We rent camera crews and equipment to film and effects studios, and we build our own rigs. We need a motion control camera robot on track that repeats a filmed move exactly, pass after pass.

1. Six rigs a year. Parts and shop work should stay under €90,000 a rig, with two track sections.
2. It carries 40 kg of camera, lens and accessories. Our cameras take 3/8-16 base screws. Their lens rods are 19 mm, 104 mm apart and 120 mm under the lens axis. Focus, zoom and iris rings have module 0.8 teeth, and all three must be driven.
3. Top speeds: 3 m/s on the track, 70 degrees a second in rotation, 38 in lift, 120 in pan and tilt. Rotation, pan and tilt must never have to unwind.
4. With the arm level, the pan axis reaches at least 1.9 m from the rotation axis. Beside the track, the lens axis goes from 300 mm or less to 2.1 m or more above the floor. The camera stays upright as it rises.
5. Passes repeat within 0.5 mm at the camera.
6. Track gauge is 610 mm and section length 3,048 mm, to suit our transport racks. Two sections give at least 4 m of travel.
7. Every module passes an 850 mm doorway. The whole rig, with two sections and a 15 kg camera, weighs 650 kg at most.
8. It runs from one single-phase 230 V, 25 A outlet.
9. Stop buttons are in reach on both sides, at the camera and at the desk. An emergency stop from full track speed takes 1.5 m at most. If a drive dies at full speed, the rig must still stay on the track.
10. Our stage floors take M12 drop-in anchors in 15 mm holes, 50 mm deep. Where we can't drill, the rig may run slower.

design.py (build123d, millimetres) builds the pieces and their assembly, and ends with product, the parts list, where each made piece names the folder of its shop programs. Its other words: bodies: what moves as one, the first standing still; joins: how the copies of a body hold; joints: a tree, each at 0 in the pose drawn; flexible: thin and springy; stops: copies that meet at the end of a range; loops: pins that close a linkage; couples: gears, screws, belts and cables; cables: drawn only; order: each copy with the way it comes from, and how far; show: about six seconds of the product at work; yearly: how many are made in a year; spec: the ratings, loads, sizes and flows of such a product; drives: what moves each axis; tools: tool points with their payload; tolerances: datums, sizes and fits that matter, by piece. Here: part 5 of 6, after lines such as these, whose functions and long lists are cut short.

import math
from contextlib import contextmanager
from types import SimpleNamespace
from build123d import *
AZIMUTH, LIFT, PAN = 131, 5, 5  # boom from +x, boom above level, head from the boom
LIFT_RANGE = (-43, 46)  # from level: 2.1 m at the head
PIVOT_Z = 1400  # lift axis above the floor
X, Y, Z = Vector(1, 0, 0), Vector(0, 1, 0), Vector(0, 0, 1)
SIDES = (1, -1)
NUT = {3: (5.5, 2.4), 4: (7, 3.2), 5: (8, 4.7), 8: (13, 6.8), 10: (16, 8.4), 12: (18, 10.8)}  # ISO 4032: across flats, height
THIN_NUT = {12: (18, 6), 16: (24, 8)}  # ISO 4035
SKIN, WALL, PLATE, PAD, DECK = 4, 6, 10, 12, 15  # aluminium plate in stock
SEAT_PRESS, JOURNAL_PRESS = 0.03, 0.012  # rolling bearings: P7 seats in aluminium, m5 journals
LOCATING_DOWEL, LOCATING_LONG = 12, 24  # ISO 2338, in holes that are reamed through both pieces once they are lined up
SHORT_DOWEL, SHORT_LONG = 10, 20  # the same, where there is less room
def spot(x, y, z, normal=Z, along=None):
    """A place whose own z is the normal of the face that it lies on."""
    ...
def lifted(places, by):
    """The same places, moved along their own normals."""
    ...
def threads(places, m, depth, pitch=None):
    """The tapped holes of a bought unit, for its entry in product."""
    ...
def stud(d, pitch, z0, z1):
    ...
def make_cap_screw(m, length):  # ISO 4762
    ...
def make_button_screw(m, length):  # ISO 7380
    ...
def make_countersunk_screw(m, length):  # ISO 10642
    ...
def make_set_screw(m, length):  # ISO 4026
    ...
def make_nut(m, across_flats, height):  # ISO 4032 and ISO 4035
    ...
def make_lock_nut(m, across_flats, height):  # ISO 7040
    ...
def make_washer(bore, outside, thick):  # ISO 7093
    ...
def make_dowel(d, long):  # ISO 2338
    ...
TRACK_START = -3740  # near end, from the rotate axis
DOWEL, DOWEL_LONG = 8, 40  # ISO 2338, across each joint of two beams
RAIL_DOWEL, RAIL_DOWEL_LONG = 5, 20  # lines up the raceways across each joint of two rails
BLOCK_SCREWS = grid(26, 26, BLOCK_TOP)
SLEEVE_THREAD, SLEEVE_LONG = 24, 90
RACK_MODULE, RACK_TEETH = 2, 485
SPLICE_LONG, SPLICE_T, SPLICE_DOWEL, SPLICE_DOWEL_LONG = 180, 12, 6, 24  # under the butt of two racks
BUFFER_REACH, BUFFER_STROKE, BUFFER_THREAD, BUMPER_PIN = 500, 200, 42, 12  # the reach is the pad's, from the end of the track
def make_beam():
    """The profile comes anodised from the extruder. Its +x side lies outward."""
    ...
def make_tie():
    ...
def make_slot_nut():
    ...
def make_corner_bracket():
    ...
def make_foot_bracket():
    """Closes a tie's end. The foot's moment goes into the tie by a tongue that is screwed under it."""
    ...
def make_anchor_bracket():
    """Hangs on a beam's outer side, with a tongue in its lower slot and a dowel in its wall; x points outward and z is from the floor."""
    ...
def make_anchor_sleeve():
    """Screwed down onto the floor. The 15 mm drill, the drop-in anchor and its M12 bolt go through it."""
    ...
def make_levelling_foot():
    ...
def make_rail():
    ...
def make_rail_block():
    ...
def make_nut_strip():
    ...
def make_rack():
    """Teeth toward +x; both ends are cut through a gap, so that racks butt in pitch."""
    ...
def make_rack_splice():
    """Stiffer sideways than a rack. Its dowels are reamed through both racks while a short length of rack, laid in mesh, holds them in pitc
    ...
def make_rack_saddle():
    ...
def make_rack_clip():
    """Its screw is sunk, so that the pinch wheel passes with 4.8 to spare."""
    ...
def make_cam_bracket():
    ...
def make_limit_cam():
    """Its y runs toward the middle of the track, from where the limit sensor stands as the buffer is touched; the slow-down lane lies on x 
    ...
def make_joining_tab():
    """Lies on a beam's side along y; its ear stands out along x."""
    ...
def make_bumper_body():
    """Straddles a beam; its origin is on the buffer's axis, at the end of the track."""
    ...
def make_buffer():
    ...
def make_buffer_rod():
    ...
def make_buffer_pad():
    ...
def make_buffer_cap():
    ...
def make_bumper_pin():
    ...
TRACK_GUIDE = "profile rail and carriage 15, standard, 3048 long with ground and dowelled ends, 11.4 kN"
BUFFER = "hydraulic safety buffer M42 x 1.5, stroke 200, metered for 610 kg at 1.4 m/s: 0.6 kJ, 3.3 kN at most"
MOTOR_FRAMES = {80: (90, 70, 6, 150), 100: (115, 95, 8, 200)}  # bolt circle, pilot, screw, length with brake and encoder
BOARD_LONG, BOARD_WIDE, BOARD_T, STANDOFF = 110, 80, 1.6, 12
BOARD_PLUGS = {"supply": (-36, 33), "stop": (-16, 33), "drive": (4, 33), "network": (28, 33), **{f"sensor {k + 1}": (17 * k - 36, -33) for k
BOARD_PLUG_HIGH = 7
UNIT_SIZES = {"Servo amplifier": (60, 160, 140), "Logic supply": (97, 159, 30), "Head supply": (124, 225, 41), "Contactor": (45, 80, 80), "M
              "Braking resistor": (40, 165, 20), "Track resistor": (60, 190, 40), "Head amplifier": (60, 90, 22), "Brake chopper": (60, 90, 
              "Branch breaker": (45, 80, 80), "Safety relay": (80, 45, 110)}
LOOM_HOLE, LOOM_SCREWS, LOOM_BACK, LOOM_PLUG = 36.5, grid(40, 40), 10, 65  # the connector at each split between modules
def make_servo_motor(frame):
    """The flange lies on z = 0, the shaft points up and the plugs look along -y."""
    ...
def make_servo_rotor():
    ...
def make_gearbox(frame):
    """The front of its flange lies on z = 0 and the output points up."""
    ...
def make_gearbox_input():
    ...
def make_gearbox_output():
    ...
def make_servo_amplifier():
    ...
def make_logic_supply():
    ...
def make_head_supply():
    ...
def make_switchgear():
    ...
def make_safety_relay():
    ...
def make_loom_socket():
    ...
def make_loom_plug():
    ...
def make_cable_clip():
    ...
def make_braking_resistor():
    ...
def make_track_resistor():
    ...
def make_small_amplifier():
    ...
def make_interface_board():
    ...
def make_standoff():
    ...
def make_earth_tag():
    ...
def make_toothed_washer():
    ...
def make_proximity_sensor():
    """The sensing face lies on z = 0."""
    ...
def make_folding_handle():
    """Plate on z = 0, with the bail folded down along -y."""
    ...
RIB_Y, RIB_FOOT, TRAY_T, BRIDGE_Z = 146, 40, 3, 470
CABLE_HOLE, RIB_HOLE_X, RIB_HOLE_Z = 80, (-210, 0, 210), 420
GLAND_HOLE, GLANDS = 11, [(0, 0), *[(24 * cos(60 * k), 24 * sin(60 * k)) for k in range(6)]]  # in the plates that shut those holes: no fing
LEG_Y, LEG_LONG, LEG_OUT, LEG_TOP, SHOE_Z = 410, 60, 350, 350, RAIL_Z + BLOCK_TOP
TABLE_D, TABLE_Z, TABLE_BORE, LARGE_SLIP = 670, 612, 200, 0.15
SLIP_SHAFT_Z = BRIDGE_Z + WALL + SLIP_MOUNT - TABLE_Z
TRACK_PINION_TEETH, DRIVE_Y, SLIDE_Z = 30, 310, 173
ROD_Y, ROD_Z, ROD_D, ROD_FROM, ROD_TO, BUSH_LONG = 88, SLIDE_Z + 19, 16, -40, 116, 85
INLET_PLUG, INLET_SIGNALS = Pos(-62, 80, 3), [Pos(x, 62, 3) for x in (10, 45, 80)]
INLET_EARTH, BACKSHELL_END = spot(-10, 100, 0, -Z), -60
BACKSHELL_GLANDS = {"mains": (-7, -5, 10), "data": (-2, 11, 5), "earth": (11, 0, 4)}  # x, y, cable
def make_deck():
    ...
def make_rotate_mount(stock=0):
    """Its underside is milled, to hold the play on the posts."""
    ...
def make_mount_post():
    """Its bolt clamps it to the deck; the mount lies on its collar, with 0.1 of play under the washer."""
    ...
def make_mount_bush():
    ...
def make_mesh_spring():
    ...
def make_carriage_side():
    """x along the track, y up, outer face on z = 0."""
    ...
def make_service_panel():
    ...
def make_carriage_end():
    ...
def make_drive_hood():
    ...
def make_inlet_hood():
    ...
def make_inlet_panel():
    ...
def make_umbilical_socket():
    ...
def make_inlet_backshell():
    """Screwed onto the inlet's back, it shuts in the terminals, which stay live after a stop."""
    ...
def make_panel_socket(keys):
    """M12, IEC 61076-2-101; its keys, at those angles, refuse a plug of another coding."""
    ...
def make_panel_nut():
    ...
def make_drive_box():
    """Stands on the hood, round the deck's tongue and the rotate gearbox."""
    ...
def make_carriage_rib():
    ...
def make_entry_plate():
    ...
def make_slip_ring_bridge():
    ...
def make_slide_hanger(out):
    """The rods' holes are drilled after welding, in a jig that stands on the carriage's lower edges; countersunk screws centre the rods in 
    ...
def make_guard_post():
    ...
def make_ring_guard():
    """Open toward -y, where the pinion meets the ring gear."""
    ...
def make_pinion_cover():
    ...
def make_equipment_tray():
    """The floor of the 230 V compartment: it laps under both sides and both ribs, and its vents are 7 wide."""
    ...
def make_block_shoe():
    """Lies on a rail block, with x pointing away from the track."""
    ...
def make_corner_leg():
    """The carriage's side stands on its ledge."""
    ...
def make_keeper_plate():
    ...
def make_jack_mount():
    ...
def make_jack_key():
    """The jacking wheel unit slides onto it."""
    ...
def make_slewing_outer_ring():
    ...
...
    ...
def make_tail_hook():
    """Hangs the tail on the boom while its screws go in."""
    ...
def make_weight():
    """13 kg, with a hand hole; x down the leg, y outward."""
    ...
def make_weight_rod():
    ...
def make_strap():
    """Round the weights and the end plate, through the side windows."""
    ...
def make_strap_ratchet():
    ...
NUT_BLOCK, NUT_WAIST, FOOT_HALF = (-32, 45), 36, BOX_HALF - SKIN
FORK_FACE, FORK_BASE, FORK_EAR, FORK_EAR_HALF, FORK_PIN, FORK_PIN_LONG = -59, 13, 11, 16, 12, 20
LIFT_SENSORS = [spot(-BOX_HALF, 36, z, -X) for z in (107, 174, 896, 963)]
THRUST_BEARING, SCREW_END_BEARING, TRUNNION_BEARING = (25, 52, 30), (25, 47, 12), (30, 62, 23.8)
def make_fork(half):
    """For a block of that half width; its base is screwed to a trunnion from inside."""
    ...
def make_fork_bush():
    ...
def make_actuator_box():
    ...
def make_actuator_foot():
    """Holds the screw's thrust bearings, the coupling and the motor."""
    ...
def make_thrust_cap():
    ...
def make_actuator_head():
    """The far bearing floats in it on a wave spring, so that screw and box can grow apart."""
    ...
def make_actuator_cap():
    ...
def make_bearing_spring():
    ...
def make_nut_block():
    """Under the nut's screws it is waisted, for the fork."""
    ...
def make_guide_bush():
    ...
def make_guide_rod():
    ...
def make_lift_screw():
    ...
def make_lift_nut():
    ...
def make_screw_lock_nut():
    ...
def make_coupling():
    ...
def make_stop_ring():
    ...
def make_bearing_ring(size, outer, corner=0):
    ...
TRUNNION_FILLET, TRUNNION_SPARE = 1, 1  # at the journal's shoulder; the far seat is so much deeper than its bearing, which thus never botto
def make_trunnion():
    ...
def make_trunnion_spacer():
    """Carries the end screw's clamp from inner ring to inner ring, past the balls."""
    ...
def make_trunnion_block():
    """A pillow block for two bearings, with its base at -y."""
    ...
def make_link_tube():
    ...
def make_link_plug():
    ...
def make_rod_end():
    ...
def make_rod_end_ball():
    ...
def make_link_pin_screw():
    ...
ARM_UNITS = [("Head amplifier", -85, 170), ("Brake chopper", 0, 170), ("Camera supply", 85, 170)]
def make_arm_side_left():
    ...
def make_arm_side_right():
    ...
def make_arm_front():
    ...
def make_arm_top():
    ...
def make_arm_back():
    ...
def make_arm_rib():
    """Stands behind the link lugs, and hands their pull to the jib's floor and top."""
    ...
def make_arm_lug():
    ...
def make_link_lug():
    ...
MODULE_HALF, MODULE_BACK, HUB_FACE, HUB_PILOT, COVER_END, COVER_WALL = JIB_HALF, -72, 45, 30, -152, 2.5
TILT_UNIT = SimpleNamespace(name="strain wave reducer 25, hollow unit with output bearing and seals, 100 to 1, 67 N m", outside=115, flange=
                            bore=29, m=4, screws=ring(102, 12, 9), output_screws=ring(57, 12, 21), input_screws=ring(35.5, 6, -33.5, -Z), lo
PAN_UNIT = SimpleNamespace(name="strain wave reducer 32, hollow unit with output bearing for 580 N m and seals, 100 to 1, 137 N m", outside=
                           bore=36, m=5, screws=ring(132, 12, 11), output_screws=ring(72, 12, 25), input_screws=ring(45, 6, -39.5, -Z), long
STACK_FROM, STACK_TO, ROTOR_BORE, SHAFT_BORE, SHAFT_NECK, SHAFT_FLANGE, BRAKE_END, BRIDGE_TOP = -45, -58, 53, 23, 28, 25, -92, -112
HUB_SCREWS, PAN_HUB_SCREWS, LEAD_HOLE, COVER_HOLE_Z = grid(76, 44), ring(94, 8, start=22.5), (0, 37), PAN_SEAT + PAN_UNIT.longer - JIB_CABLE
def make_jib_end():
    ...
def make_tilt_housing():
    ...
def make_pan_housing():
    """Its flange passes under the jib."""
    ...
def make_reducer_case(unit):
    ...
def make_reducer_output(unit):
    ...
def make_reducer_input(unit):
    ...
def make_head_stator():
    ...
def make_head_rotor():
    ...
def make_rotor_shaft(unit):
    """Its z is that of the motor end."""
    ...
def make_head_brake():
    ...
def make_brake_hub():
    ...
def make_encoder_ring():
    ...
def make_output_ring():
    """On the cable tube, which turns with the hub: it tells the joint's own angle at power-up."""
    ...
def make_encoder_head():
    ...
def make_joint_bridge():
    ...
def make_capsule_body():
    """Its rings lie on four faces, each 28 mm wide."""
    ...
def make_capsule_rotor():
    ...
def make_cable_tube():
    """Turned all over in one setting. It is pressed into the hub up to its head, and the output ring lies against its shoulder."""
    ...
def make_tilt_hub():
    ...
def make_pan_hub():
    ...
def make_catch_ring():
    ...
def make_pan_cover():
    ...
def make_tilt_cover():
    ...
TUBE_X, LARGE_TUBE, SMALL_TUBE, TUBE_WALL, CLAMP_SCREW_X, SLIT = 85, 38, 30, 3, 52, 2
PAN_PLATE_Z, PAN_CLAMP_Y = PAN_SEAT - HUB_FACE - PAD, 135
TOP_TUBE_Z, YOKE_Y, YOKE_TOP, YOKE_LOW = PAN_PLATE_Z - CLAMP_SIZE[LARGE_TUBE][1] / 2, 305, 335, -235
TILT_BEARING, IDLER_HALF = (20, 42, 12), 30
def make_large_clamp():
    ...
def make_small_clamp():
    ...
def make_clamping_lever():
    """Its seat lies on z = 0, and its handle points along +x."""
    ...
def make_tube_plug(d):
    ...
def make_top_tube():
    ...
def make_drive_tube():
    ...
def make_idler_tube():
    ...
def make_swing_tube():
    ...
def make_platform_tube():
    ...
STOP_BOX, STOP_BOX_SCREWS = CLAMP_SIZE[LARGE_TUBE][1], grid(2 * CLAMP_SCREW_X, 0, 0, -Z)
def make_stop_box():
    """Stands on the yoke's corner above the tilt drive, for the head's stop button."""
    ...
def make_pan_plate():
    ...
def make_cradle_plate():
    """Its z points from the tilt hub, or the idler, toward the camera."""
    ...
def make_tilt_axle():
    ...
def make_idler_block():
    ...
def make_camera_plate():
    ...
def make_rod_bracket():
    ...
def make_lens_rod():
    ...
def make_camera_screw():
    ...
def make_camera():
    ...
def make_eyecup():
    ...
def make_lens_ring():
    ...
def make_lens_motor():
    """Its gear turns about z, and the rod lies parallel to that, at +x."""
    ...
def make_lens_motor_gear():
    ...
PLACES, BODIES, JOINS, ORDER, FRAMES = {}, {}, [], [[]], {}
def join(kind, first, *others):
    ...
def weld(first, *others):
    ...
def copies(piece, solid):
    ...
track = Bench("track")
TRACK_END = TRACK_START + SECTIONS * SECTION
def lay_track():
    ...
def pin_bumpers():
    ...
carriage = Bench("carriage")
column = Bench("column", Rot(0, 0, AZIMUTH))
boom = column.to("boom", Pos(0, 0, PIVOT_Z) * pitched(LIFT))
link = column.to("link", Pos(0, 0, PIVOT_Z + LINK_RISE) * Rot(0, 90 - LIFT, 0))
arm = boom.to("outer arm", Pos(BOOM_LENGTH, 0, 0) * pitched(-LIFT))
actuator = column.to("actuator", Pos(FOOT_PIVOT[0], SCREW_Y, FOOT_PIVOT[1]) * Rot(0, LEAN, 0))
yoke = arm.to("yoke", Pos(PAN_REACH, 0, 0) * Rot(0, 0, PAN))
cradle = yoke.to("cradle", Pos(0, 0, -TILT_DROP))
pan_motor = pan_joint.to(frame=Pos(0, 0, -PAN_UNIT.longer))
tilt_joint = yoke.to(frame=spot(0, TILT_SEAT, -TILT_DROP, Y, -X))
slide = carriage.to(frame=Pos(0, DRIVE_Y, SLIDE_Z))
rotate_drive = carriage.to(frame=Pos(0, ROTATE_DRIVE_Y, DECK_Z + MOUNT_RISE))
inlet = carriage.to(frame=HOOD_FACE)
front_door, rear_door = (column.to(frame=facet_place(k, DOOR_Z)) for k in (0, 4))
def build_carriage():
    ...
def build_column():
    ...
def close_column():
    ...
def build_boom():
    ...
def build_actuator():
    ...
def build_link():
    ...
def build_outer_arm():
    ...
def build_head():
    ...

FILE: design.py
def hang_tail():
    leg = boom.to(frame=Location(TAIL_LEG))
    with boom.group("tail", Z, 40):
        top = boom.put("Tail top")
        inside = [top, weld(boom.put("Tail web", way=-Z), top), leg.put("Tail floor", way=-Y), leg.put("Tail end", way=X)]
        weld(*inside[2:])
        flange = weld(boom.put("Tail flange", Pos(TAIL_FRONT, 0, 0), X), top)
        for s in SIDES:
            weld(boom.put("Tail side", Pos(0, TAIL_IN if s > 0 else -TAIL_IN - PAD, 0), Y * s), flange, *inside)
        boom.put("Tail hook", [Pos(0, s * HOOK_Y, 0) for s in SIDES])
        boom.screws(8, 40, [Pos(x, s * HOOK_Y, EAR[2]) for x in HOOK_SCREW_X for s in SIDES], "bright")
    boom.screws(8, 25, [spot(TAIL_FRONT, y, z, -X) for y, z in JOINT_SCREWS])
    for k in range(WEIGHT_COUNT):
        leg.put("Weight", Pos(0, 0, TAIL_IN - (k + 1) * WEIGHT_T), Y, 280)
    for rod in (TIE_ROD, SPARE_ROD):
        collar = leg.put("Weight collar", Pos(*rod, TAIL_IN - WEIGHT_COUNT * WEIGHT_T - COLLAR_WIDE), Y, 160)
        join("clamp", collar, leg.put("Weight rod", Pos(*rod), travel=420))
        ends = [spot(*rod, s * (TAIL_IN + PAD), Z * s) for s in SIDES]
        leg.put("Rod washer", ends, travel=5)
        leg.screws(10, 20, lifted(ends, 2.5))
    join("tie", leg.put("Strap", in_place="wound"), inside[3], leg.put("Strap ratchet"))


lay_track()
build_carriage()
pin_bumpers()
build_column()
build_boom()
build_actuator()
build_link()
build_outer_arm()
build_head()
close_column()
hang_tail()


def cable(d, *stations, finish="black rubber"):
    """Stations are (bench, point) or (bench, point, direction); without one the cable runs on from the last station to the next."""
    points, through = [Vector(bench.point(*at)) for bench, at, *_ in stations], []
    for k, (bench, at, *way) in enumerate(stations):
        onward = sum(((b - a).normalized() for a, b in zip(points[max(k - 1, 0):k + 1], points[max(k - 1, 0) + 1:k + 2])), Vector())
        through.append([bench.body, bench.point(*at), bench.way(way[0]) if way else [round(v, 4) for v in onward.normalized()]])
    return {"d": d, "finish": finish, "through": through}


def along(bench, *points):
    return [(bench, at) for at in points]


def terminal(name, across, way):
    """On top of a bought unit's terminal row; way is 1 where the cable leaves and -1 where it ends."""
    long, high = UNIT_SIZES[name.split("-")[0]][1:]
    return FRAMES[name], (across, long / 2 - 8, high + 8), Z * way


def header(board, plug, way):
    return FRAMES[f"Interface board-{board}"], (*BOARD_PLUGS[plug], BOARD_T + BOARD_PLUG_HIGH), Z * way


def motor_plug(name, frame, z):
    return FRAMES[name], (0, -frame / 2 - 20, z - MOTOR_FRAMES[frame][3]), Y


def sensor_plug(k):
    return FRAMES[f"Proximity sensor-{k}"], (0, 0, 62), Z


def earth_wire(k, *stations):
    return cable(4, *stations, (FRAMES[f"Earth tag-{k}"], (16, 0, 2.6), -X), finish="green plastic")


def rib_hole(hole, gland, s, way):
    """Straight through one gland of an entry plate in the rib on side s."""
    x, z = GLANDS[gland]
    return [(carriage, (RIB_HOLE_X[hole] + x, s * (RIB_Y - WALL) + way * y, RIB_HOLE_Z + z), Y * way) for y in (-10, 10)]


def backshell(lead):
    return inlet.to(frame=INLET_PLUG), (*BACKSHELL_GLANDS[lead][:2], BACKSHELL_END), -Z


def slip_ring_foot(x, y):
    return [(carriage, (x, y, z), Z) for z in (BRIDGE_Z - 25, TABLE_Z + SLIP_SHAFT_Z)]

def carriage_cables():
    plug = INLET_PLUG.position
    return [
        cable(20, (inlet, (plug.X, plug.Y, 78), Z), *along(carriage, (20, 570, 500), (260, 640, 440), (500, 640, 400), (680, 640, 290), (790, 660, 70)), (carriage, (950, 720, 11), (1, 0.6, 0))),
        cable(10, backshell("mains"), *along(carriage, (-80, 290, 415), (-55, 205, 438)), *rib_hole(1, 3, 1, -1), terminal("Mains filter-1", 0, -1)),
        cable(10, terminal("Mains filter-1", 13, 1), (carriage, (16, 32, 380), -Y), terminal("Contactor-1", -12, -1)),
        cable(10, terminal("Contactor-1", 0, 1), (carriage, (46, -16, 368), X), terminal("Contactor-2", 12, -1)),
        cable(10, terminal("Contactor-2", 0, 1), (carriage, (72, 32, 380), Y), terminal("Branch breaker-1", 14, -1)),
        cable(10, terminal("Mains filter-1", -13, 1), (carriage, (36, 86, 372), X), terminal("Branch breaker-1", 6, -1)),
        cable(6, terminal("Branch breaker-1", -16, 1), *along(carriage, (20, 66, 392), (-30, 70, 360)), terminal("Logic supply-1", 25, -1)),
        cable(9, terminal("Branch breaker-1", -10, 1), *along(carriage, (10, 50, 420), (-170, 40, 455)), terminal("Servo amplifier-1", 22, -1)),
        cable(9, terminal("Branch breaker-1", -5, 1), *along(carriage, (10, 95, 415), (-100, 80, 440)), terminal("Servo amplifier-2", 22, -1)),
        cable(9, terminal("Branch breaker-1", 0, 1), *along(carriage, (50, 45, 400)), *slip_ring_foot(12, 0)),
        cable(5, terminal("Servo amplifier-1", 13, 1), *along(carriage, (-150, 100, 450), (-105, 110, 425), (-50, 118, 370), (210, 112, 345)), terminal("Track resistor-1", 0, -1)),
        cable(5, terminal("Servo amplifier-2", -22, 1), *along(carriage, (-205, 40, 425), (-280, 40, 410), (-292, 66, 330)), terminal("Braking resistor-1", 0, -1)),
        cable(9, terminal("Servo amplifier-1", -20, 1), *rib_hole(0, 3, 1, 1), *along(carriage, (-110, 205, 405)), motor_plug("Track motor-1", 100, 78)),
        cable(6, terminal("Servo amplifier-1", -8, 1), *rib_hole(0, 0, 1, 1), *along(carriage, (-105, 195, 424)), motor_plug("Track motor-1", 100, 45)),
        cable(9, terminal("Servo amplifier-2", -10, 1), *along(carriage, (-190, 10, 440)), *rib_hole(0, 2, -1, -1), *along(carriage, (-130, -215, 385)), motor_plug("Servo motor-1", 80, 78)),
        cable(6, terminal("Servo amplifier-2", 2, 1), *along(carriage, (-175, 15, 422)), *rib_hole(0, 1, -1, -1), *along(carriage, (-135, -210, 355)), motor_plug("Servo motor-1", 80, 45)),
        cable(5, terminal("Logic supply-1", -5, 1), *along(carriage, (-45, 25, 350), (60, 15, 362), (130, 10, 335)), header(1, "supply", -1)),
        cable(5, terminal("Logic supply-1", 10, 1), *along(carriage, (-45, 15, 365), (90, -45, 400)), terminal("Safety relay-1", -32, -1)),
        cable(5, terminal("Logic supply-1", -35, 1), *along(carriage, (-112, 60, 400), (-165, 55, 440)), terminal("Servo amplifier-1", -24, -1)),
        *[cable(5, terminal("Safety relay-1", -30 + 6 * k, 1), *along(carriage, (100, -42 - 6 * k, 386)), terminal(f"Contactor-{k}", 16 if k == 1 else -14, -1)) for k in (1, 2)],
        cable(6, terminal("Safety relay-1", -8, 1), *along(carriage, (90, -60, 420), (-60, -50, 448), (-190, -5, 475)), terminal("Servo amplifier-1", 3, -1)),
        cable(7, terminal("Safety relay-1", 2, 1), *along(carriage, (120, -35, 410), (30, -10, 420)), *slip_ring_foot(-4, -3)),
        cable(4, terminal("Safety relay-1", 12, 1), *along(carriage, (165, -15, 385), (152, 25, 340)), header(1, "stop", -1)),
        cable(5, header(1, "drive", 1), *along(carriage, (150, 20, 370), (-60, -35, 440), (-190, 10, 462)), terminal("Servo amplifier-1", 17, -1)),
        cable(7, terminal("Servo amplifier-1", -3, 1), (carriage, (-210, 72, 446), X), terminal("Servo amplifier-2", -25, -1)),
        cable(7, header(1, "bus", 1), *along(carriage, (150, 20, 380), (30, 10, 412)), *slip_ring_foot(4, 0)),
        *[cable(4, sensor_plug(k), *along(carriage, (-75 - 20 * k, 340, 290), (-150 - 16 * k, 240, 395)), *rib_hole(0, gland, 1, -1), *along(carriage, (-150, 112, 385 - 6 * k), (-110, 118, 365 - 6 * k), (100, 124, 356 - 6 * k), (185, 80, 338 - 6 * k)),
                header(1, f"sensor {k}", -1)) for k, gland in enumerate((1, 6, 5, 4), 1)],
        cable(4, sensor_plug(5), *along(carriage, (240, -15, 450), (60, -70, 465), (-110, -10, 450)), terminal("Servo amplifier-2", 13, -1)),
        *[cable(d, (FRAMES[name], (0, 0, -14), -Z), *along(carriage, (x + 65, 345, 478), (x + 105, 240, 470)), *rib_hole(2, gland, 1, -1), *along(carriage, (x + 140, 60, 410)), end)
          for d, name, x, gland, end in ((6, "Stop socket-1", 45, 3, terminal("Safety relay-1", 24, -1)), (4, "Panel socket-1", 80, 2, header(1, "network", -1)))],
        cable(4, (FRAMES["Camera socket-1"], (0, 0, -14), -Z), *along(carriage, (-20, 340, 470), (-30, 300, 478), (0, 225, 465)), *rib_hole(1, 2, 1, -1), *along(carriage, (5, 45, 415)), *slip_ring_foot(-4, 3)),
        cable(5, backshell("data"), *along(carriage, (-105, 290, 410), (-170, 215, 445)), *rib_hole(0, 2, 1, -1), terminal("Servo amplifier-1", -14, -1)),
        cable(5, terminal("Servo amplifier-1", 8, 1), (carriage, (-201, 72, 434), X), terminal("Servo amplifier-2", -16, -1)),
        cable(5, terminal("Servo amplifier-2", 7, 1), *along(carriage, (-110, 35, 432), (-45, 5, 422)), *slip_ring_foot(-11, 0)),
        cable(4, terminal("Logic supply-1", -20, 1), *along(carriage, (-80, 35, 370), (-35, 0, 418)), *slip_ring_foot(-16, 0)),
        earth_wire(1, backshell("earth"), *along(inlet, (-40, 88, -72), (-18, 102, -48), (22, 106, -24))),
        earth_wire(2, terminal("Mains filter-1", 7, 1), *along(carriage, (30, 108, 380))),
        earth_wire(3, terminal("Mains filter-1", -7, 1), *along(carriage, (45, 68, 360), (150, 75, 300), (165, 75, 262))),
    ]


def column_cables():
    ring_top = lambda x, y: (FRAMES["Loom plug-1"], (x, y, LOOM_PLUG), Z)
    socket = lambda k, x, y, way: (FRAMES[f"Loom socket-{k}"], (x, y, -LOOM_BACK), Z * way)
    grommet = lambda x, y, way: (front_door, (DOOR_GROMMET.position.X + x, DOOR_GROMMET.position.Y + y, 1), Z * way)
    button = lambda k, x, way: (FRAMES[f"Stop button-{k}"], (x, 0, -47), -Z * way)
    under_shelf = lambda k: along(column, (325 + 9 * k, 68, 735), (350 + 9 * k, 135, 660), (335 + 9 * k, 225, 655))
    boom_run = lambda y: [(FRAMES["Loom plug-2"], (0, y, LOOM_PLUG), Z), *along(column, (8, LOOM_Y + y, PIVOT_Z + 20)), *[(boom, (x, LOOM_Y + y, BOOM_LOOM_Z), X) for x in (200, *BULKHEADS)],
                          *along(boom, (1215, LOOM_Y + y + 10, 40), (1290, LOOM_Y + y + 30, -95), (1375, LOOM_Y + y + 45, -85)), *along(arm, (-95, y - 65, 10)), (FRAMES["Loom plug-3"], (y, 0, LOOM_PLUG), -Z)]
    return [
        cable(9, ring_top(9, 0), *along(column, (60, 10, 900), (150, 20, 1015)), terminal("Head supply-1", -25, -1)),
        cable(9, ring_top(-9, 0), *along(column, (-30, 10, 820)), terminal("Servo amplifier-3", -18, -1)),
        cable(7, ring_top(0, -10), *along(column, (-40, -60, 900), (-150, -30, 1010)), header(2, "bus", -1)),
        cable(4, ring_top(8, -9), *along(column, (-10, -45, 880), (-140, -20, 1040)), header(2, "supply", -1)),
        cable(5, header(2, "drive", 1), *along(column, (-110, -20, 1030), (-75, -18, 935)), terminal("Servo amplifier-3", 18, -1)),
        cable(5, ring_top(-8, 9), *along(column, (-30, 28, 840)), terminal("Servo amplifier-3", 12, -1)),
        cable(6, ring_top(0, 0), *along(column, (-30, -15, 830)), terminal("Servo amplifier-3", -12, -1)),
        cable(5, terminal("Servo amplifier-3", -24, 1), *along(column, (-100, 5, 905), (-130, 45, 905)), terminal("Braking resistor-2", 0, -1)),
        cable(5, ring_top(-8, -9), *along(column, (-10, 50, 920), (0, 140, 1095)), button(1, 4, -1)),
        cable(5, button(1, -4, 1), (column, (-30, 0, 1150), -Y), button(2, 4, -1)),
        cable(5, button(2, -4, 1), *along(column, (-10, -150, 1170)), socket(2, -9, -6, 1)),
        cable(4, (FRAMES["Panel socket-2"], (0, 0, -14), -Z), *along(column, (-105, -170, 780), (-170, -60, 970)), header(2, "network", -1)),
        cable(4, (FRAMES["Panel socket-3"], (0, 0, -14), -Z), *along(column, (90, 150, 730), (-90, -150, 730)), (FRAMES["Panel socket-2"], (3, 0, -14), Z)),
        cable(9, terminal("Servo amplifier-3", -6, 1), *along(column, (80, 45, 810)), grommet(-5, -7, 1), *under_shelf(0), *along(column, (305, 285, 735)), motor_plug("Servo motor-2", 80, 78)),
        cable(6, terminal("Servo amplifier-3", 6, 1), *along(column, (80, 58, 815)), grommet(6, -7, 1), *under_shelf(1), motor_plug("Servo motor-2", 80, 45)),
        *[cable(4, sensor_plug(k + 6), (actuator, (-130, 36 + 5 * k, at.position.Z - 25), -Z), *[(actuator, (-62, 40 + 5 * k, z), -Z) for z in (760, 280) if k > 1], (actuator, (-130, 30 + 5 * k, -40)),
                *under_shelf(2 + k / 2)[::-1], grommet(6 * k - 9, 5, -1), *along(column, (80, 66 + 5 * k, 850), (-120, 40 - 15 * k, 1010)), header(2, f"sensor {k + 1}", -1)) for k, at in enumerate(LIFT_SENSORS)],
        cable(12, terminal("Head supply-1", 25, 1), *along(column, (100, -70, 1090)), socket(2, 8, 0, 1)),
        cable(9, ring_top(0, 10), *along(column, (10, -60, 1000)), socket(2, -6, 6, 1)),
        cable(12, *boom_run(-7)),
        cable(9, *boom_run(7)),
        cable(12, socket(3, -7, 0, -1), *along(arm, (95, -80, 80)), terminal("Head amplifier-1", -20, -1)),
        cable(9, socket(3, 7, 0, -1), *along(arm, (95, -62, 76)), terminal("Head amplifier-1", -8, -1)),
        earth_wire(4, ring_top(8, 9), *along(column, (70, 85, 860), (145, 140, 850))),
        earth_wire(5, terminal("Head supply-1", 45, 1), *along(front_door, (-62, 118, -80), (-74, 95, -30))),
        earth_wire(6, terminal("Servo amplifier-3", 24, 1), *along(rear_door, (-55, 15, -170), (-74, 80, -90), (-74, 78, -20))),
    ]


def joint_entry(joint, *wires):
    """Through a joint's cover: to the stator, the encoder, the brake, or the capsule, where two wires end side by side."""
    capsule = lambda x: [(joint, (x, 44.8, -124), (0, -0.8, -0.6))]
    ends = {"stator": [(joint, (*LEAD_HOLE, -88), Z), (joint, (*LEAD_HOLE, STACK_TO - 5), Z)], "encoder": [(joint, (-7, 30.2, BRIDGE_TOP + 4), -Y)],
            "brake": [(joint, (10, 42, -95)), (joint, (11, 31.1, -86), (0, -0.8, 0.6))], "capsule": capsule(-3.5), "second capsule": capsule(4)}
    lanes = {"stator": (0, 6), "encoder": (-7, 2), "brake": (7, 2), "capsule": (-3.5, -5), "second capsule": (4, -5)}
    return [[(joint, (lanes[wire][0], y, COVER_HOLE_Z + lanes[wire][1]), -Y) for y in (90, MODULE_HALF - 2)] + ends[wire] for wire in wires]


def head_cables():
    wires = ("stator", "encoder", "brake", "capsule", "second capsule")
    up_the_arm = lambda y: along(arm, (95, y, 185), (105, y, 380), (200, y / 2, 475))
    pan_sources = [(5, "Head amplifier-1", 2), (3, "Head amplifier-1", 8), (3, "Head amplifier-1", 13), (7, "Head amplifier-1", 19), (7, "Camera supply-1", 15)]
    out_of = lambda joint, body, x, y: [(joint.to(body), (x, y, z), Z) for z in (BRIDGE_TOP + 14, HUB_FACE + PAD + 6)]
    pan_tube = lambda x, y: out_of(pan_motor.to(frame=Rot(0, 0, -PAN)), "yoke", x, y)
    down_the_yoke = lambda x: [(yoke, (x, -PAN_CLAMP_Y, TOP_TUBE_Z - 5), -Y), *along(yoke, (x, -225, 250), (x + 20, -350, 150), (x + 10, -385, 20))]
    from_amplifier = lambda across, x: [terminal("Head amplifier-2", across, 1), (yoke, (x + 22, 20, 258), -Y)]
    tilt_sources = [(5, from_amplifier(2, -2), -2), (3, from_amplifier(9, -7), -7), (3, from_amplifier(14, 3), 3), (7, pan_tube(4, 0), -14), (5, from_amplifier(21, 8), 8)]
    motor = lambda k, s, way: (FRAMES[f"Lens motor-{k}"], (35, s * 14, -23), Y * s * way)
    return [
        cable(7, terminal("Head amplifier-1", 26, 1), (arm, (112, -42, 133), Y), terminal("Brake chopper-1", -22, -1)),
        cable(7, terminal("Brake chopper-1", 18, 1), (arm, (112, 42, 133), Y), terminal("Camera supply-1", -20, -1)),
        cable(4, terminal("Camera supply-1", -8, 1), (arm, (85, 0, 120), -Y), terminal("Head amplifier-1", -2, -1)),
        *[cable(d, terminal(unit, across, 1), *up_the_arm(next(y for name, y, _ in ARM_UNITS if name in unit) + across), *entry) for (d, unit, across), entry in zip(pan_sources, joint_entry(pan_motor, *wires))],
        cable(7, *pan_tube(-4, 0), (yoke, (18, 34, 276), Y), terminal("Head amplifier-2", -18, -1)),
        cable(4, *pan_tube(0, -5), (yoke, (10, 40, 268), Y), terminal("Head amplifier-2", -8, -1)),
        cable(4, *pan_tube(0, 5), (yoke, (14, -PAN_CLAMP_Y, TOP_TUBE_Z + 4), -Y), *along(yoke, (14, -200, 335)), (FRAMES["Stop button-3"], (0, 0, -STOP_BOX), Z)),
        *[cable(d, *start, *down_the_yoke(x), *entry) for (d, start, x), entry in zip(tilt_sources, joint_entry(tilt_joint, *wires))],
        cable(7, *out_of(tilt_joint, "cradle", 0, 4), (cradle, (0, -125, 4), Y)),
        cable(5, *out_of(tilt_joint, "cradle", -2, -4), *along(cradle, (40, -150, -25), (150, -135, -60)), motor(2, -1, -1)),
        cable(5, motor(2, 1, 1), motor(3, -1, -1)),
        cable(5, motor(3, 1, 1), *along(cradle, (192, 110, -75)), motor(1, 1, -1)),
    ]


if __name__ == "__main__":
    assembly = Compound(children=[
        *copies("Beam", make_beam()),  # Beam
        *copies("Joint dowel", make_dowel(DOWEL, DOWEL_LONG)),  # Joint dowel
        *copies("Rail dowel", make_dowel(RAIL_DOWEL, RAIL_DOWEL_LONG)),  # Rail dowel
        *copies("Locating dowel", make_dowel(LOCATING_DOWEL, LOCATING_LONG)),  # Locating dowel
        *copies("Short dowel", make_dowel(SHORT_DOWEL, SHORT_LONG)),  # Short dowel
        *copies("Splice dowel", make_dowel(SPLICE_DOWEL, SPLICE_DOWEL_LONG)),  # Splice dowel
        *copies("Tie", make_tie()),  # Tie
        *copies("Slot nut", make_slot_nut()),  # Slot nut
        *copies("Corner bracket", make_corner_bracket()),  # Corner bracket
        *copies("Foot bracket", make_foot_bracket()),  # Foot bracket
        *copies("Levelling foot", make_levelling_foot()),  # Levelling foot
        *copies("Anchor bracket", make_anchor_bracket()),  # Anchor bracket
        *copies("Anchor sleeve", make_anchor_sleeve()),  # Anchor sleeve
        *copies("Rail", make_rail()),  # Rail
        *copies("Rail block", make_rail_block()),  # Rail block
        *copies("Nut strip", make_nut_strip()),  # Nut strip
        *copies("Rack", make_rack()),  # Rack
        *copies("Rack saddle", make_rack_saddle()),  # Rack saddle
        *copies("Rack clip", make_rack_clip()),  # Rack clip
        *copies("Rack splice", make_rack_splice()),  # Rack splice
        *copies("Cam bracket", make_cam_bracket()),  # Cam bracket
        *copies("Limit cam", make_limit_cam()),  # Limit cam
        *copies("Joining tab", make_joining_tab()),  # Joining tab
        *copies("Bumper body", make_bumper_body()),  # Bumper body
        *copies("Buffer", make_buffer()),  # Buffer
        *copies("Buffer rod", make_buffer_rod()),  # Buffer rod
        *copies("Buffer pad", make_buffer_pad()),  # Buffer pad
        *copies("Buffer cap", make_buffer_cap()),  # Buffer cap
        *copies("Bumper pin", make_bumper_pin()),  # Bumper pin
        *copies("Servo motor", make_servo_motor(80)),  # Servo motor
        *copies("Track motor", make_servo_motor(100)),  # Track motor
        *copies("Servo rotor", make_servo_rotor()),  # Servo rotor
        *copies("Track rotor", make_servo_rotor()),  # Track rotor
        *copies("Rotate gearbox", make_gearbox(80)),  # Rotate gearbox
        *copies("Track gearbox", make_gearbox(100)),  # Track gearbox
        *copies("Rotate gearbox input", make_gearbox_input()),  # Rotate gearbox input
        *copies("Track gearbox input", make_gearbox_input()),  # Track gearbox input
        *copies("Rotate gearbox output", make_gearbox_output()),  # Rotate gearbox output
        *copies("Track gearbox output", make_gearbox_output()),  # Track gearbox output
        *copies("Servo amplifier", make_servo_amplifier()),  # Servo amplifier
        *copies("Logic supply", make_logic_supply()),  # Logic supply
        *copies("Head supply", make_head_supply()),  # Head supply
        *copies("Contactor", make_switchgear()),  # Contactor
        *copies("Mains filter", make_switchgear()),  # Mains filter
        *copies("Branch breaker", make_switchgear()),  # Branch breaker
        *copies("Safety relay", make_safety_relay()),  # Safety relay
        *copies("Brake chopper", make_small_amplifier()),  # Brake chopper
        *copies("Camera supply", make_small_amplifier()),  # Camera supply
        *copies("Loom socket", make_loom_socket()),  # Loom socket
        *copies("Loom plug", make_loom_plug()),  # Loom plug
        *copies("Cable clip", make_cable_clip()),  # Cable clip
        *copies("Braking resistor", make_braking_resistor()),  # Braking resistor
        *copies("Track resistor", make_track_resistor()),  # Track resistor
        *copies("Head amplifier", make_small_amplifier()),  # Head amplifier
        *copies("Interface board", make_interface_board()),  # Interface board
        *copies("Standoff", make_standoff()),  # Standoff
        *copies("Earth tag", make_earth_tag()),  # Earth tag
        *copies("Toothed washer", make_toothed_washer()),  # Toothed washer
        *copies("Proximity sensor", make_proximity_sensor()),  # Proximity sensor
        *copies("Folding handle", make_folding_handle()),  # Folding handle
        *copies("Deck", make_deck()),  # Deck
        *copies("Rotate mount", make_rotate_mount()),  # Rotate mount
        *copies("Mount post", make_mount_post()),  # Mount post
        *copies("Mount bush", make_mount_bush()),  # Mount bush
        *copies("Mesh spring", make_mesh_spring()),  # Mesh spring
        *copies("Spring washer", make_washer(6.4, 18, 1.6)),  # Spring washer
        *copies("Carriage side", make_carriage_side()),  # Carriage side
        *copies("Service panel", make_service_panel()),  # Service panel
        *copies("Carriage end", make_carriage_end()),  # Carriage end
        *copies("Drive hood", make_drive_hood()),  # Drive hood
        *copies("Inlet hood", make_inlet_hood()),  # Inlet hood
        *copies("Inlet panel", make_inlet_panel()),  # Inlet panel
        *copies("Umbilical socket", make_umbilical_socket()),  # Umbilical socket
        *copies("Inlet backshell", make_inlet_backshell()),  # Inlet backshell
        *copies("Panel socket", make_panel_socket((45, 135))),  # Panel socket
        *copies("Stop socket", make_panel_socket((90,))),  # Stop socket
        *copies("Camera socket", make_panel_socket((90, 270))),  # Camera socket
        *copies("Panel nut", make_panel_nut()),  # Panel nut
        *copies("Drive box", make_drive_box()),  # Drive box
        *copies("Carriage rib", make_carriage_rib()),  # Carriage rib
        *copies("Slip ring bridge", make_slip_ring_bridge()),  # Slip ring bridge
        *copies("Slide hanger left", make_slide_hanger(-1)),  # Slide hanger left
        *copies("Slide hanger right", make_slide_hanger(1)),  # Slide hanger right
        *copies("Guard post", make_guard_post()),  # Guard post
        *copies("Ring guard", make_ring_guard()),  # Ring guard
        *copies("Pinion cover", make_pinion_cover()),  # Pinion cover
        *copies("Equipment tray", make_equipment_tray()),  # Equipment tray
        *copies("Block shoe", make_block_shoe()),  # Block shoe
        *copies("Corner leg", make_corner_leg()),  # Corner leg
        *copies("Keeper plate", make_keeper_plate()),  # Keeper plate
        *copies("Jack mount", make_jack_mount()),  # Jack mount
        *copies("Jack key", make_jack_key()),  # Jack key
        *copies("Slewing outer ring", make_slewing_outer_ring()),  # Slewing outer ring
        *copies("Slewing inner ring", make_slewing_inner_ring()),  # Slewing inner ring
        *copies("Table hub", make_table_hub()),  # Table hub
        *copies("Turntable", make_turntable()),  # Turntable
        *copies("Ring gear", make_ring_gear()),  # Ring gear
        *copies("Rotate pinion", make_rotate_pinion()),  # Rotate pinion
        *copies("Track pinion", make_track_pinion()),  # Track pinion
        *copies("Slip ring housing", make_slip_ring_housing()),  # Slip ring housing
        *copies("Slip ring shaft", make_slip_ring_shaft()),  # Slip ring shaft
        *copies("Slip ring mount", make_slip_ring_mount()),  # Slip ring mount
        *copies("Motor slide", make_motor_slide()),  # Motor slide
        *copies("Slide bearing", make_slide_bearing()),  # Slide bearing
        *copies("Slide rod", make_slide_rod()),  # Slide rod
        *copies("Clamp collar", make_clamp_collar(ROD_D, 34, 13)),  # Clamp collar
        *copies("Weight collar", make_clamp_collar(WEIGHT_ROD, 40, COLLAR_WIDE)),  # Weight collar
        *copies("Pinch lever", make_pinch_lever()),  # Pinch lever
        *copies("Pinch washer", make_washer(8.4, 24, 2)),  # Pinch washer
        *copies("Pinch spacer", make_pinch_spacer()),  # Pinch spacer
        *copies("Pinch stud", make_pinch_stud()),  # Pinch stud
        *copies("Pinch wheel", make_pinch_wheel()),  # Pinch wheel
        *copies("Pinch nut", make_pinch_nut()),  # Pinch nut
        *copies("Pinch pin", make_pinch_pin()),  # Pinch pin
        *copies("Column shell", make_column_shell()),  # Column shell
        *copies("Column foot", make_column_foot()),  # Column foot
        *copies("Column top", make_column_top()),  # Column top
        *copies("Column shoulder", make_column_shoulder()),  # Column shoulder
        *copies("Corbel", make_corbel()),  # Corbel
        *copies("Front door", make_front_door()),  # Front door
        *copies("Door grommet", make_grommet(DOOR_HOLE, DOOR_T)),  # Door grommet
        *copies("Entry plate", make_entry_plate()),  # Entry plate
        *copies("Boom grommet", make_grommet(CABLE_HOLE, SKIN)),  # Boom grommet
        *copies("Rear door", make_rear_door()),  # Rear door
        *copies("Link post", make_link_post()),  # Link post
        *copies("Actuator shelf", make_actuator_shelf()),  # Actuator shelf
        *copies("Inner shelf gusset", make_inner_shelf_gusset()),  # Inner shelf gusset
        *copies("Outer shelf gusset", make_outer_shelf_gusset()),  # Outer shelf gusset
        *copies("Shelf rib", make_shelf_rib()),  # Shelf rib
        *copies("Stop button", make_stop_button()),  # Stop button
        *copies("Stop button head", make_stop_button_head()),  # Stop button head
        *copies("Stop button nut", make_stop_button_nut()),  # Stop button nut
        *copies("Bearing housing", make_bearing_housing()),  # Bearing housing
        *copies("Grease cap", make_grease_cap()),  # Grease cap
        *copies("Pivot seal", make_pivot_seal()),  # Pivot seal
        *copies("Pivot shim", make_pivot_shim()),  # Pivot shim
        *copies("Taper bearing cup", make_taper_bearing_cup()),  # Taper bearing cup
        *copies("Taper bearing cone", make_taper_bearing_cone()),  # Taper bearing cone
        *copies("Pivot pin", make_pivot_pin()),  # Pivot pin
        *copies("Grease nipple", make_grease_nipple()),  # Grease nipple
        *copies("Cheek", make_cheek()),  # Cheek
        *copies("Boom side left", make_boom_side_left()),  # Boom side left
        *copies("Boom side right", make_boom_side_right()),  # Boom side right
        *copies("Nose cover", make_nose_cover()),  # Nose cover
        *copies("Boom top", make_boom_top()),  # Boom top
        *copies("Boom floor", make_boom_floor()),  # Boom floor
        *copies("Nut pad", make_nut_pad()),  # Nut pad
        *copies("Boom bulkhead", make_boom_bulkhead()),  # Boom bulkhead
        *copies("Pivot plate", make_pivot_plate()),  # Pivot plate
        *copies("Boom flange", make_boom_flange()),  # Boom flange
        *copies("Prong wall", make_prong_wall()),  # Prong wall
        *copies("Prong top", make_prong_top()),  # Prong top
        *copies("Prong chin", make_prong_chin()),  # Prong chin
        *copies("Prong end", make_prong_end()),  # Prong end
        *copies("Nose bracket", make_nose_bracket()),  # Nose bracket
        *copies("Tail side", make_tail_side()),  # Tail side
        *copies("Tail flange", make_tail_flange()),  # Tail flange
        *copies("Tail top", make_tail_top()),  # Tail top
        *copies("Tail web", make_tail_web()),  # Tail web
        *copies("Tail floor", make_tail_floor()),  # Tail floor
        *copies("Tail end", make_tail_end()),  # Tail end
        *copies("Tail hook", make_tail_hook()),  # Tail hook
        *copies("Weight", make_weight()),  # Weight
        *copies("Weight rod", make_weight_rod()),  # Weight rod
        *copies("Rod washer", make_washer(10.5, 30, 2.5)),  # Rod washer
        *copies("Trunnion washer", make_washer(13, 37, 3)),  # Trunnion washer
        *copies("Strap", make_strap()),  # Strap
        *copies("Strap ratchet", make_strap_ratchet()),  # Strap ratchet
        *copies("Actuator box", make_actuator_box()),  # Actuator box
        *copies("Actuator foot", make_actuator_foot()),  # Actuator foot
        *copies("Thrust cap", make_thrust_cap()),  # Thrust cap
        *copies("Actuator head", make_actuator_head()),  # Actuator head
        *copies("Actuator cap", make_actuator_cap()),  # Actuator cap
        *copies("Bearing spring", make_bearing_spring()),  # Bearing spring
        *copies("Nut block", make_nut_block()),  # Nut block
        *copies("Guide bush", make_guide_bush()),  # Guide bush
        *copies("Guide rod", make_guide_rod()),  # Guide rod
        *copies("Lift screw", make_lift_screw()),  # Lift screw
        *copies("Lift nut", make_lift_nut()),  # Lift nut
        *copies("Screw lock nut", make_screw_lock_nut()),  # Screw lock nut
        *copies("Coupling", make_coupling()),  # Coupling
        *copies("Stop ring", make_stop_ring()),  # Stop ring
        *copies("Thrust bearing outer", make_bearing_ring(THRUST_BEARING, True)),  # Thrust bearing outer
        *copies("Thrust bearing inner", make_bearing_ring(THRUST_BEARING, False)),  # Thrust bearing inner
        *copies("Screw bearing outer", make_bearing_ring(SCREW_END_BEARING, True)),  # Screw bearing outer
        *copies("Screw bearing inner", make_bearing_ring(SCREW_END_BEARING, False)),  # Screw bearing inner
        *copies("Trunnion bearing outer", make_bearing_ring(TRUNNION_BEARING, True)),  # Trunnion bearing outer
        *copies("Trunnion bearing inner", make_bearing_ring(TRUNNION_BEARING, False, TRUNNION_FILLET + 0.1)),  # Trunnion bearing inner
        *copies("Tilt bearing outer", make_bearing_ring(TILT_BEARING, True)),  # Tilt bearing outer
        *copies("Tilt bearing inner", make_bearing_ring(TILT_BEARING, False)),  # Tilt bearing inner
        *copies("Trunnion", make_trunnion()),  # Trunnion
        *copies("Trunnion spacer", make_trunnion_spacer()),  # Trunnion spacer
        *copies("Trunnion block", make_trunnion_block()),  # Trunnion block
        *copies("Foot fork", make_fork(FOOT_HALF)),  # Foot fork
        *copies("Nut fork", make_fork(NUT_WAIST)),  # Nut fork
        *copies("Fork bush", make_fork_bush()),  # Fork bush
        *copies("Fork pin", make_dowel(FORK_PIN, FORK_PIN_LONG)),  # Fork pin
        *copies("Link tube", make_link_tube()),  # Link tube
        *copies("Link plug", make_link_plug()),  # Link plug
        *copies("Rod end", make_rod_end()),  # Rod end
        *copies("Rod end ball", make_rod_end_ball()),  # Rod end ball
        *copies("Link pin", make_link_pin_screw()),  # Link pin
        *copies("Arm side left", make_arm_side_left()),  # Arm side left
        *copies("Arm side right", make_arm_side_right()),  # Arm side right
        *copies("Arm front", make_arm_front()),  # Arm front
        *copies("Arm top", make_arm_top()),  # Arm top
        *copies("Arm back", make_arm_back()),  # Arm back
        *copies("Arm rib", make_arm_rib()),  # Arm rib
        *copies("Arm lug", make_arm_lug()),  # Arm lug
        *copies("Link lug", make_link_lug()),  # Link lug
        *copies("Jib end", make_jib_end()),  # Jib end
        *copies("Tilt housing", make_tilt_housing()),  # Tilt housing
        *copies("Pan housing", make_pan_housing()),  # Pan housing
        *copies("Tilt reducer case", make_reducer_case(TILT_UNIT)),  # Tilt reducer case
        *copies("Tilt reducer output", make_reducer_output(TILT_UNIT)),  # Tilt reducer output

        *copies("Tilt reducer input", make_reducer_input(TILT_UNIT)),  # Tilt reducer input
        *copies("Pan reducer case", make_reducer_case(PAN_UNIT)),  # Pan reducer case
        *copies("Pan reducer output", make_reducer_output(PAN_UNIT)),  # Pan reducer output
        *copies("Pan reducer input", make_reducer_input(PAN_UNIT)),  # Pan reducer input
        *copies("Head stator", make_head_stator()),  # Head stator
        *copies("Head rotor", make_head_rotor()),  # Head rotor
        *copies("Tilt rotor shaft", make_rotor_shaft(TILT_UNIT)),  # Tilt rotor shaft
        *copies("Pan rotor shaft", make_rotor_shaft(PAN_UNIT)),  # Pan rotor shaft
        *copies("Head brake", make_head_brake()),  # Head brake
        *copies("Brake hub", make_brake_hub()),  # Brake hub
        *copies("Encoder ring", make_encoder_ring()),  # Encoder ring
        *copies("Output ring", make_output_ring()),  # Output ring
        *copies("Encoder head", make_encoder_head()),  # Encoder head
        *copies("Joint bridge", make_joint_bridge()),  # Joint bridge
        *copies("Capsule body", make_capsule_body()),  # Capsule body
        *copies("Capsule rotor", make_capsule_rotor()),  # Capsule rotor
        *copies("Cable tube", make_cable_tube()),  # Cable tube
        *copies("Catch ring", make_catch_ring()),  # Catch ring
        *copies("Tilt hub", make_tilt_hub()),  # Tilt hub
        *copies("Pan hub", make_pan_hub()),  # Pan hub
        *copies("Pan cover", make_pan_cover()),  # Pan cover
        *copies("Tilt cover", make_tilt_cover()),  # Tilt cover
        *copies("Large clamp", make_large_clamp()),  # Large clamp
        *copies("Small clamp", make_small_clamp()),  # Small clamp
        *copies("Lever washer", make_washer(6.4, 18, 1.6)),  # Lever washer
        *copies("Clamping lever", make_clamping_lever()),  # Clamping lever
        *copies("Large tube plug", make_tube_plug(LARGE_TUBE)),  # Large tube plug
        *copies("Small tube plug", make_tube_plug(SMALL_TUBE)),  # Small tube plug
        *copies("Top tube", make_top_tube()),  # Top tube
        *copies("Drive tube", make_drive_tube()),  # Drive tube
        *copies("Idler tube", make_idler_tube()),  # Idler tube
        *copies("Swing tube", make_swing_tube()),  # Swing tube
        *copies("Platform tube", make_platform_tube()),  # Platform tube
        *copies("Pan plate", make_pan_plate()),  # Pan plate
        *copies("Stop box", make_stop_box()),  # Stop box
        *copies("Cradle plate", make_cradle_plate()),  # Cradle plate
        *copies("Tilt axle", make_tilt_axle()),  # Tilt axle
        *copies("Idler block", make_idler_block()),  # Idler block
        *copies("Camera plate", make_camera_plate()),  # Camera plate
        *copies("Rod bracket", make_rod_bracket()),  # Rod bracket
        *copies("Lens rod", make_lens_rod()),  # Lens rod
        *copies("Camera screw", make_camera_screw()),  # Camera screw
        *copies("Camera", make_camera()),  # Camera
        *copies("Eyecup", make_eyecup()),  # Eyecup
        *copies("Lens ring", make_lens_ring()),  # Lens ring
        *copies("Lens motor", make_lens_motor()),  # Lens motor
        *copies("Lens motor gear", make_lens_motor_gear()),  # Lens motor gear
        *copies("Button screw M3x6, thread lock", make_button_screw(3, 6)),  # Button screw M3x6, thread lock
        *copies("Button screw M4x8, thread lock", make_button_screw(4, 8)),  # Button screw M4x8, thread lock
        *copies("Button screw M5x12", make_button_screw(5, 12)),  # Button screw M5x12
        *copies("Button screw M5x30", make_button_screw(5, 30)),  # Button screw M5x30
        *copies("Button screw M6x12, thread lock", make_button_screw(6, 12)),  # Button screw M6x12, thread lock
        *copies("Button screw M6x16", make_button_screw(6, 16)),  # Button screw M6x16
        *copies("Cap screw M3x6, thread lock", make_cap_screw(3, 6)),  # Cap screw M3x6, thread lock
        *copies("Cap screw M3x8", make_cap_screw(3, 8)),  # Cap screw M3x8
        *copies("Cap screw M3x25", make_cap_screw(3, 25)),  # Cap screw M3x25
        *copies("Cap screw M3x30", make_cap_screw(3, 30)),  # Cap screw M3x30
        *copies("Cap screw M4x8, thread lock", make_cap_screw(4, 8)),  # Cap screw M4x8, thread lock
        *copies("Cap screw M4x10", make_cap_screw(4, 10)),  # Cap screw M4x10
        *copies("Cap screw M4x12", make_cap_screw(4, 12)),  # Cap screw M4x12
        *copies("Cap screw M4x16", make_cap_screw(4, 16)),  # Cap screw M4x16
        *copies("Cap screw M4x18", make_cap_screw(4, 18)),  # Cap screw M4x18
        *copies("Cap screw M4x20", make_cap_screw(4, 20)),  # Cap screw M4x20
        *copies("Cap screw M4x30", make_cap_screw(4, 30)),  # Cap screw M4x30
        *copies("Cap screw M5x8, thread lock", make_cap_screw(5, 8)),  # Cap screw M5x8, thread lock
        *copies("Cap screw M5x10, thread lock", make_cap_screw(5, 10)),  # Cap screw M5x10, thread lock
        *copies("Cap screw M5x12", make_cap_screw(5, 12)),  # Cap screw M5x12
        *copies("Cap screw M5x16", make_cap_screw(5, 16)),  # Cap screw M5x16
        *copies("Cap screw M5x20", make_cap_screw(5, 20)),  # Cap screw M5x20
        *copies("Cap screw M5x45", make_cap_screw(5, 45)),  # Cap screw M5x45
        *copies("Cap screw M6x14", make_cap_screw(6, 14)),  # Cap screw M6x14
        *copies("Cap screw M6x16", make_cap_screw(6, 16)),  # Cap screw M6x16
        *copies("Cap screw M6x18", make_cap_screw(6, 18)),  # Cap screw M6x18
        *copies("Cap screw M6x20", make_cap_screw(6, 20)),  # Cap screw M6x20
        *copies("Cap screw M6x25", make_cap_screw(6, 25)),  # Cap screw M6x25
        *copies("Cap screw M6x30", make_cap_screw(6, 30)),  # Cap screw M6x30
        *copies("Cap screw M6x35", make_cap_screw(6, 35)),  # Cap screw M6x35
        *copies("Cap screw M6x40", make_cap_screw(6, 40)),  # Cap screw M6x40
        *copies("Cap screw M6x70, thread lock", make_cap_screw(6, 70)),  # Cap screw M6x70, thread lock
        *copies("Cap screw M8x16, thread lock", make_cap_screw(8, 16)),  # Cap screw M8x16, thread lock
        *copies("Cap screw M8x20", make_cap_screw(8, 20)),  # Cap screw M8x20
        *copies("Cap screw M8x25", make_cap_screw(8, 25)),  # Cap screw M8x25
        *copies("Cap screw M8x30", make_cap_screw(8, 30)),  # Cap screw M8x30
        *copies("Cap screw M8x40", make_cap_screw(8, 40)),  # Cap screw M8x40
        *copies("Cap screw M8x45", make_cap_screw(8, 45)),  # Cap screw M8x45
        *copies("Cap screw M10x20, thread lock", make_cap_screw(10, 20)),  # Cap screw M10x20, thread lock
        *copies("Cap screw M10x25", make_cap_screw(10, 25)),  # Cap screw M10x25
        *copies("Cap screw M10x55", make_cap_screw(10, 55)),  # Cap screw M10x55
        *copies("Cap screw M12x25, thread lock", make_cap_screw(12, 25)),  # Cap screw M12x25, thread lock
        *copies("Cap screw M12x40", make_cap_screw(12, 40)),  # Cap screw M12x40
        *copies("Cap screw M12x70", make_cap_screw(12, 70)),  # Cap screw M12x70
        *copies("Countersunk screw M3x8", make_countersunk_screw(3, 8)),  # Countersunk screw M3x8
        *copies("Countersunk screw M4x8, thread lock", make_countersunk_screw(4, 8)),  # Countersunk screw M4x8, thread lock
        *copies("Countersunk screw M4x10", make_countersunk_screw(4, 10)),  # Countersunk screw M4x10
        *copies("Countersunk screw M4x16", make_countersunk_screw(4, 16)),  # Countersunk screw M4x16
        *copies("Countersunk screw M5x16", make_countersunk_screw(5, 16)),  # Countersunk screw M5x16
        *copies("Countersunk screw M6x20", make_countersunk_screw(6, 20)),  # Countersunk screw M6x20
        *copies("Countersunk screw M6x25", make_countersunk_screw(6, 25)),  # Countersunk screw M6x25
        *copies("Countersunk screw M6x35", make_countersunk_screw(6, 35)),  # Countersunk screw M6x35
        *copies("Countersunk screw M8x25", make_countersunk_screw(8, 25)),  # Countersunk screw M8x25
        *copies("Countersunk screw M8x30", make_countersunk_screw(8, 30)),  # Countersunk screw M8x30
        *copies("Lock nut M12", make_lock_nut(12, *NUT[12])),  # Lock nut M12
        *copies("Nut M4", make_nut(4, *NUT[4])),  # Nut M4
        *copies("Nut M5", make_nut(5, *NUT[5])),  # Nut M5
        *copies("Nut M8", make_nut(8, *NUT[8])),  # Nut M8
        *copies("Nut M10", make_nut(10, *NUT[10])),  # Nut M10
        *copies("Set screw M4x5, thread lock", make_set_screw(4, 5)),  # Set screw M4x5, thread lock
        *copies("Set screw M5x8, thread lock", make_set_screw(5, 8)),  # Set screw M5x8, thread lock
        *copies("Set screw M5x10, thread lock", make_set_screw(5, 10)),  # Set screw M5x10, thread lock
        *copies("Set screw M6x8, thread lock", make_set_screw(6, 8)),  # Set screw M6x8, thread lock
        *copies("Stainless screw M8x40", make_cap_screw(8, 40)),  # Stainless screw M8x40
        *copies("Stainless screw M10x25", make_cap_screw(10, 25)),  # Stainless screw M10x25
        *copies("Thin nut M12", make_nut(12, *THIN_NUT[12])),  # Thin nut M12
        *copies("Thin nut M16", make_nut(16, *THIN_NUT[16])),  # Thin nut M16
    ])


def hinge(name, parent, bench, at=(0, 0, 0), axis=Z, moves=None, **words):
    return {"name": name, "type": "hinge", "on": parent, "moves": moves or bench.body, "at": bench.point(*at), "axis": bench.way(axis), **words}


def geared(follows, drive, ratio, first, second, **words):
    return {"follows": follows, "drive": drive, "ratio": ratio, "between": [first, second], **words}


def bearing_seat(z, outside):
    return {"general": "ISO 2768-mK", "features": [{"at": [0, 0, z], "d": outside - SEAT_PRESS, "size": "JS7", "ra": 1.6}]}


TRACK_TRAVEL = [TRACK_START + BUFFER_REACH + LEG_Y + LEG_LONG / 2, TRACK_END - BUFFER_REACH - LEG_Y - LEG_LONG / 2]
LIFT_TRAVEL = [lift - LIFT for lift in LIFT_RANGE]
PINION_MM = math.pi * RACK_MODULE * TRACK_PINION_TEETH / 360  # per degree

product = {
    "name": "Motion-control camera crane robot on track",
    "yearly": 6,
    "pieces": {
        "Beam": {"folder": "beam", "material": "aluminium 6063-T6", "finish": "anodised aluminium"},
        "Joint dowel": {"bought": "ISO2338 8x40", "finish": "ground steel"},
        "Rail dowel": {"bought": "ISO2338 5x20", "finish": "ground steel"},
        "Locating dowel": {"bought": "ISO2338 12x24", "finish": "ground steel"},
        "Short dowel": {"bought": "ISO2338 10x20", "finish": "ground steel"},
        "Splice dowel": {"bought": "ISO2338 6x24", "finish": "ground steel"},
        "Tie": {"folder": "tie", "material": "aluminium 6063-T6", "finish": "anodised aluminium"},
        "Slot nut": {"bought": "T-slot nut for profile, slot 8, M6, steel", "material": "mild steel", "finish": "zinc steel", "grams": 9, "threads": threads([Pos(0, 0, 1.2)], 6, 7.6)},
        "Corner bracket": {"bought": "die-cast corner bracket 40 x 40 for slot 8", "material": "aluminium A380", "finish": "grey aluminium", "grams": 45},
        "Foot bracket": {"folder": "foot_bracket", "material": "aluminium 6061-T6", "finish": "black anodised"},
        "Levelling foot": {"bought": "levelling foot M12 x 35, base 38, 450 kg", "material": "zinc steel", "finish": "blackened steel", "grams": 75, "threads": stud(12, 1.75, 27, 62)},
        "Anchor bracket": {"folder": "anchor_bracket", "material": "aluminium 6061-T6", "finish": "black anodised"},
        "Anchor sleeve": {"bought": "hollow levelling screw M24 x 90, bore 16, class 8.8", "material": "zinc steel", "finish": "zinc steel", "grams": 155, "threads": stud(SLEEVE_THREAD, 3, 0, SLEEVE_LONG - 12)},
        "Rail": {"bought": TRACK_GUIDE, "material": "bearing steel", "finish": "ground steel", "grams": 4420},
        "Rail block": {"bought": TRACK_GUIDE, "material": "bearing steel", "finish": "blackened steel", "grams": 180, "threads": threads(BLOCK_SCREWS, 4, 5)},
        "Nut strip": {"folder": "nut_strip", "material": "stainless steel 304", "finish": "stainless steel"},
        "Rack": {"folder": "rack", "material": "steel C45", "finish": "bright steel"},
        "Rack saddle": {"folder": "rack_saddle", "material": "aluminium 6061-T6", "finish": "anodised aluminium"},
        "Rack clip": {"folder": "rack_clip", "material": "mild steel S235", "finish": "zinc steel"},
        "Rack splice": {"folder": "rack_splice", "material": "steel C45", "finish": "bright steel"},
        "Cam bracket": {"folder": "cam_bracket", "material": "aluminium 6061-T6", "finish": "anodised aluminium"},
        "Limit cam": {"folder": "limit_cam", "material": "mild steel S235", "finish": "zinc steel"},
        "Joining tab": {"folder": "joining_tab", "material": "mild steel S235", "finish": "black paint"},
        "Bumper body": {"folder": "bumper_body", "material": "aluminium 6063-T6", "finish": "anodised aluminium"},
        "Buffer": {"bought": BUFFER, "material": "steel", "finish": "black paint", "grams": 2450, "threads": stud(BUFFER_THREAD, 1.5, -30, 0)},
        "Buffer rod": {"bought": BUFFER, "material": "steel", "finish": "chrome", "grams": 180},
        "Buffer pad": {"bought": BUFFER, "material": "rubber NR", "finish": "black rubber", "grams": 25},
        "Buffer cap": {"bought": "cap nut M42 x 1.5 for hydraulic buffer", "material": "steel", "finish": "black paint", "grams": 380, "threads": threads([spot(0, 0, 0)], BUFFER_THREAD, 34, 1.5)},
        "Bumper pin": {"bought": "detent pin 12 x 50 with ring, hardened stainless steel 17-4PH", "material": "stainless steel 17-4PH", "finish": "stainless steel", "grams": 95},
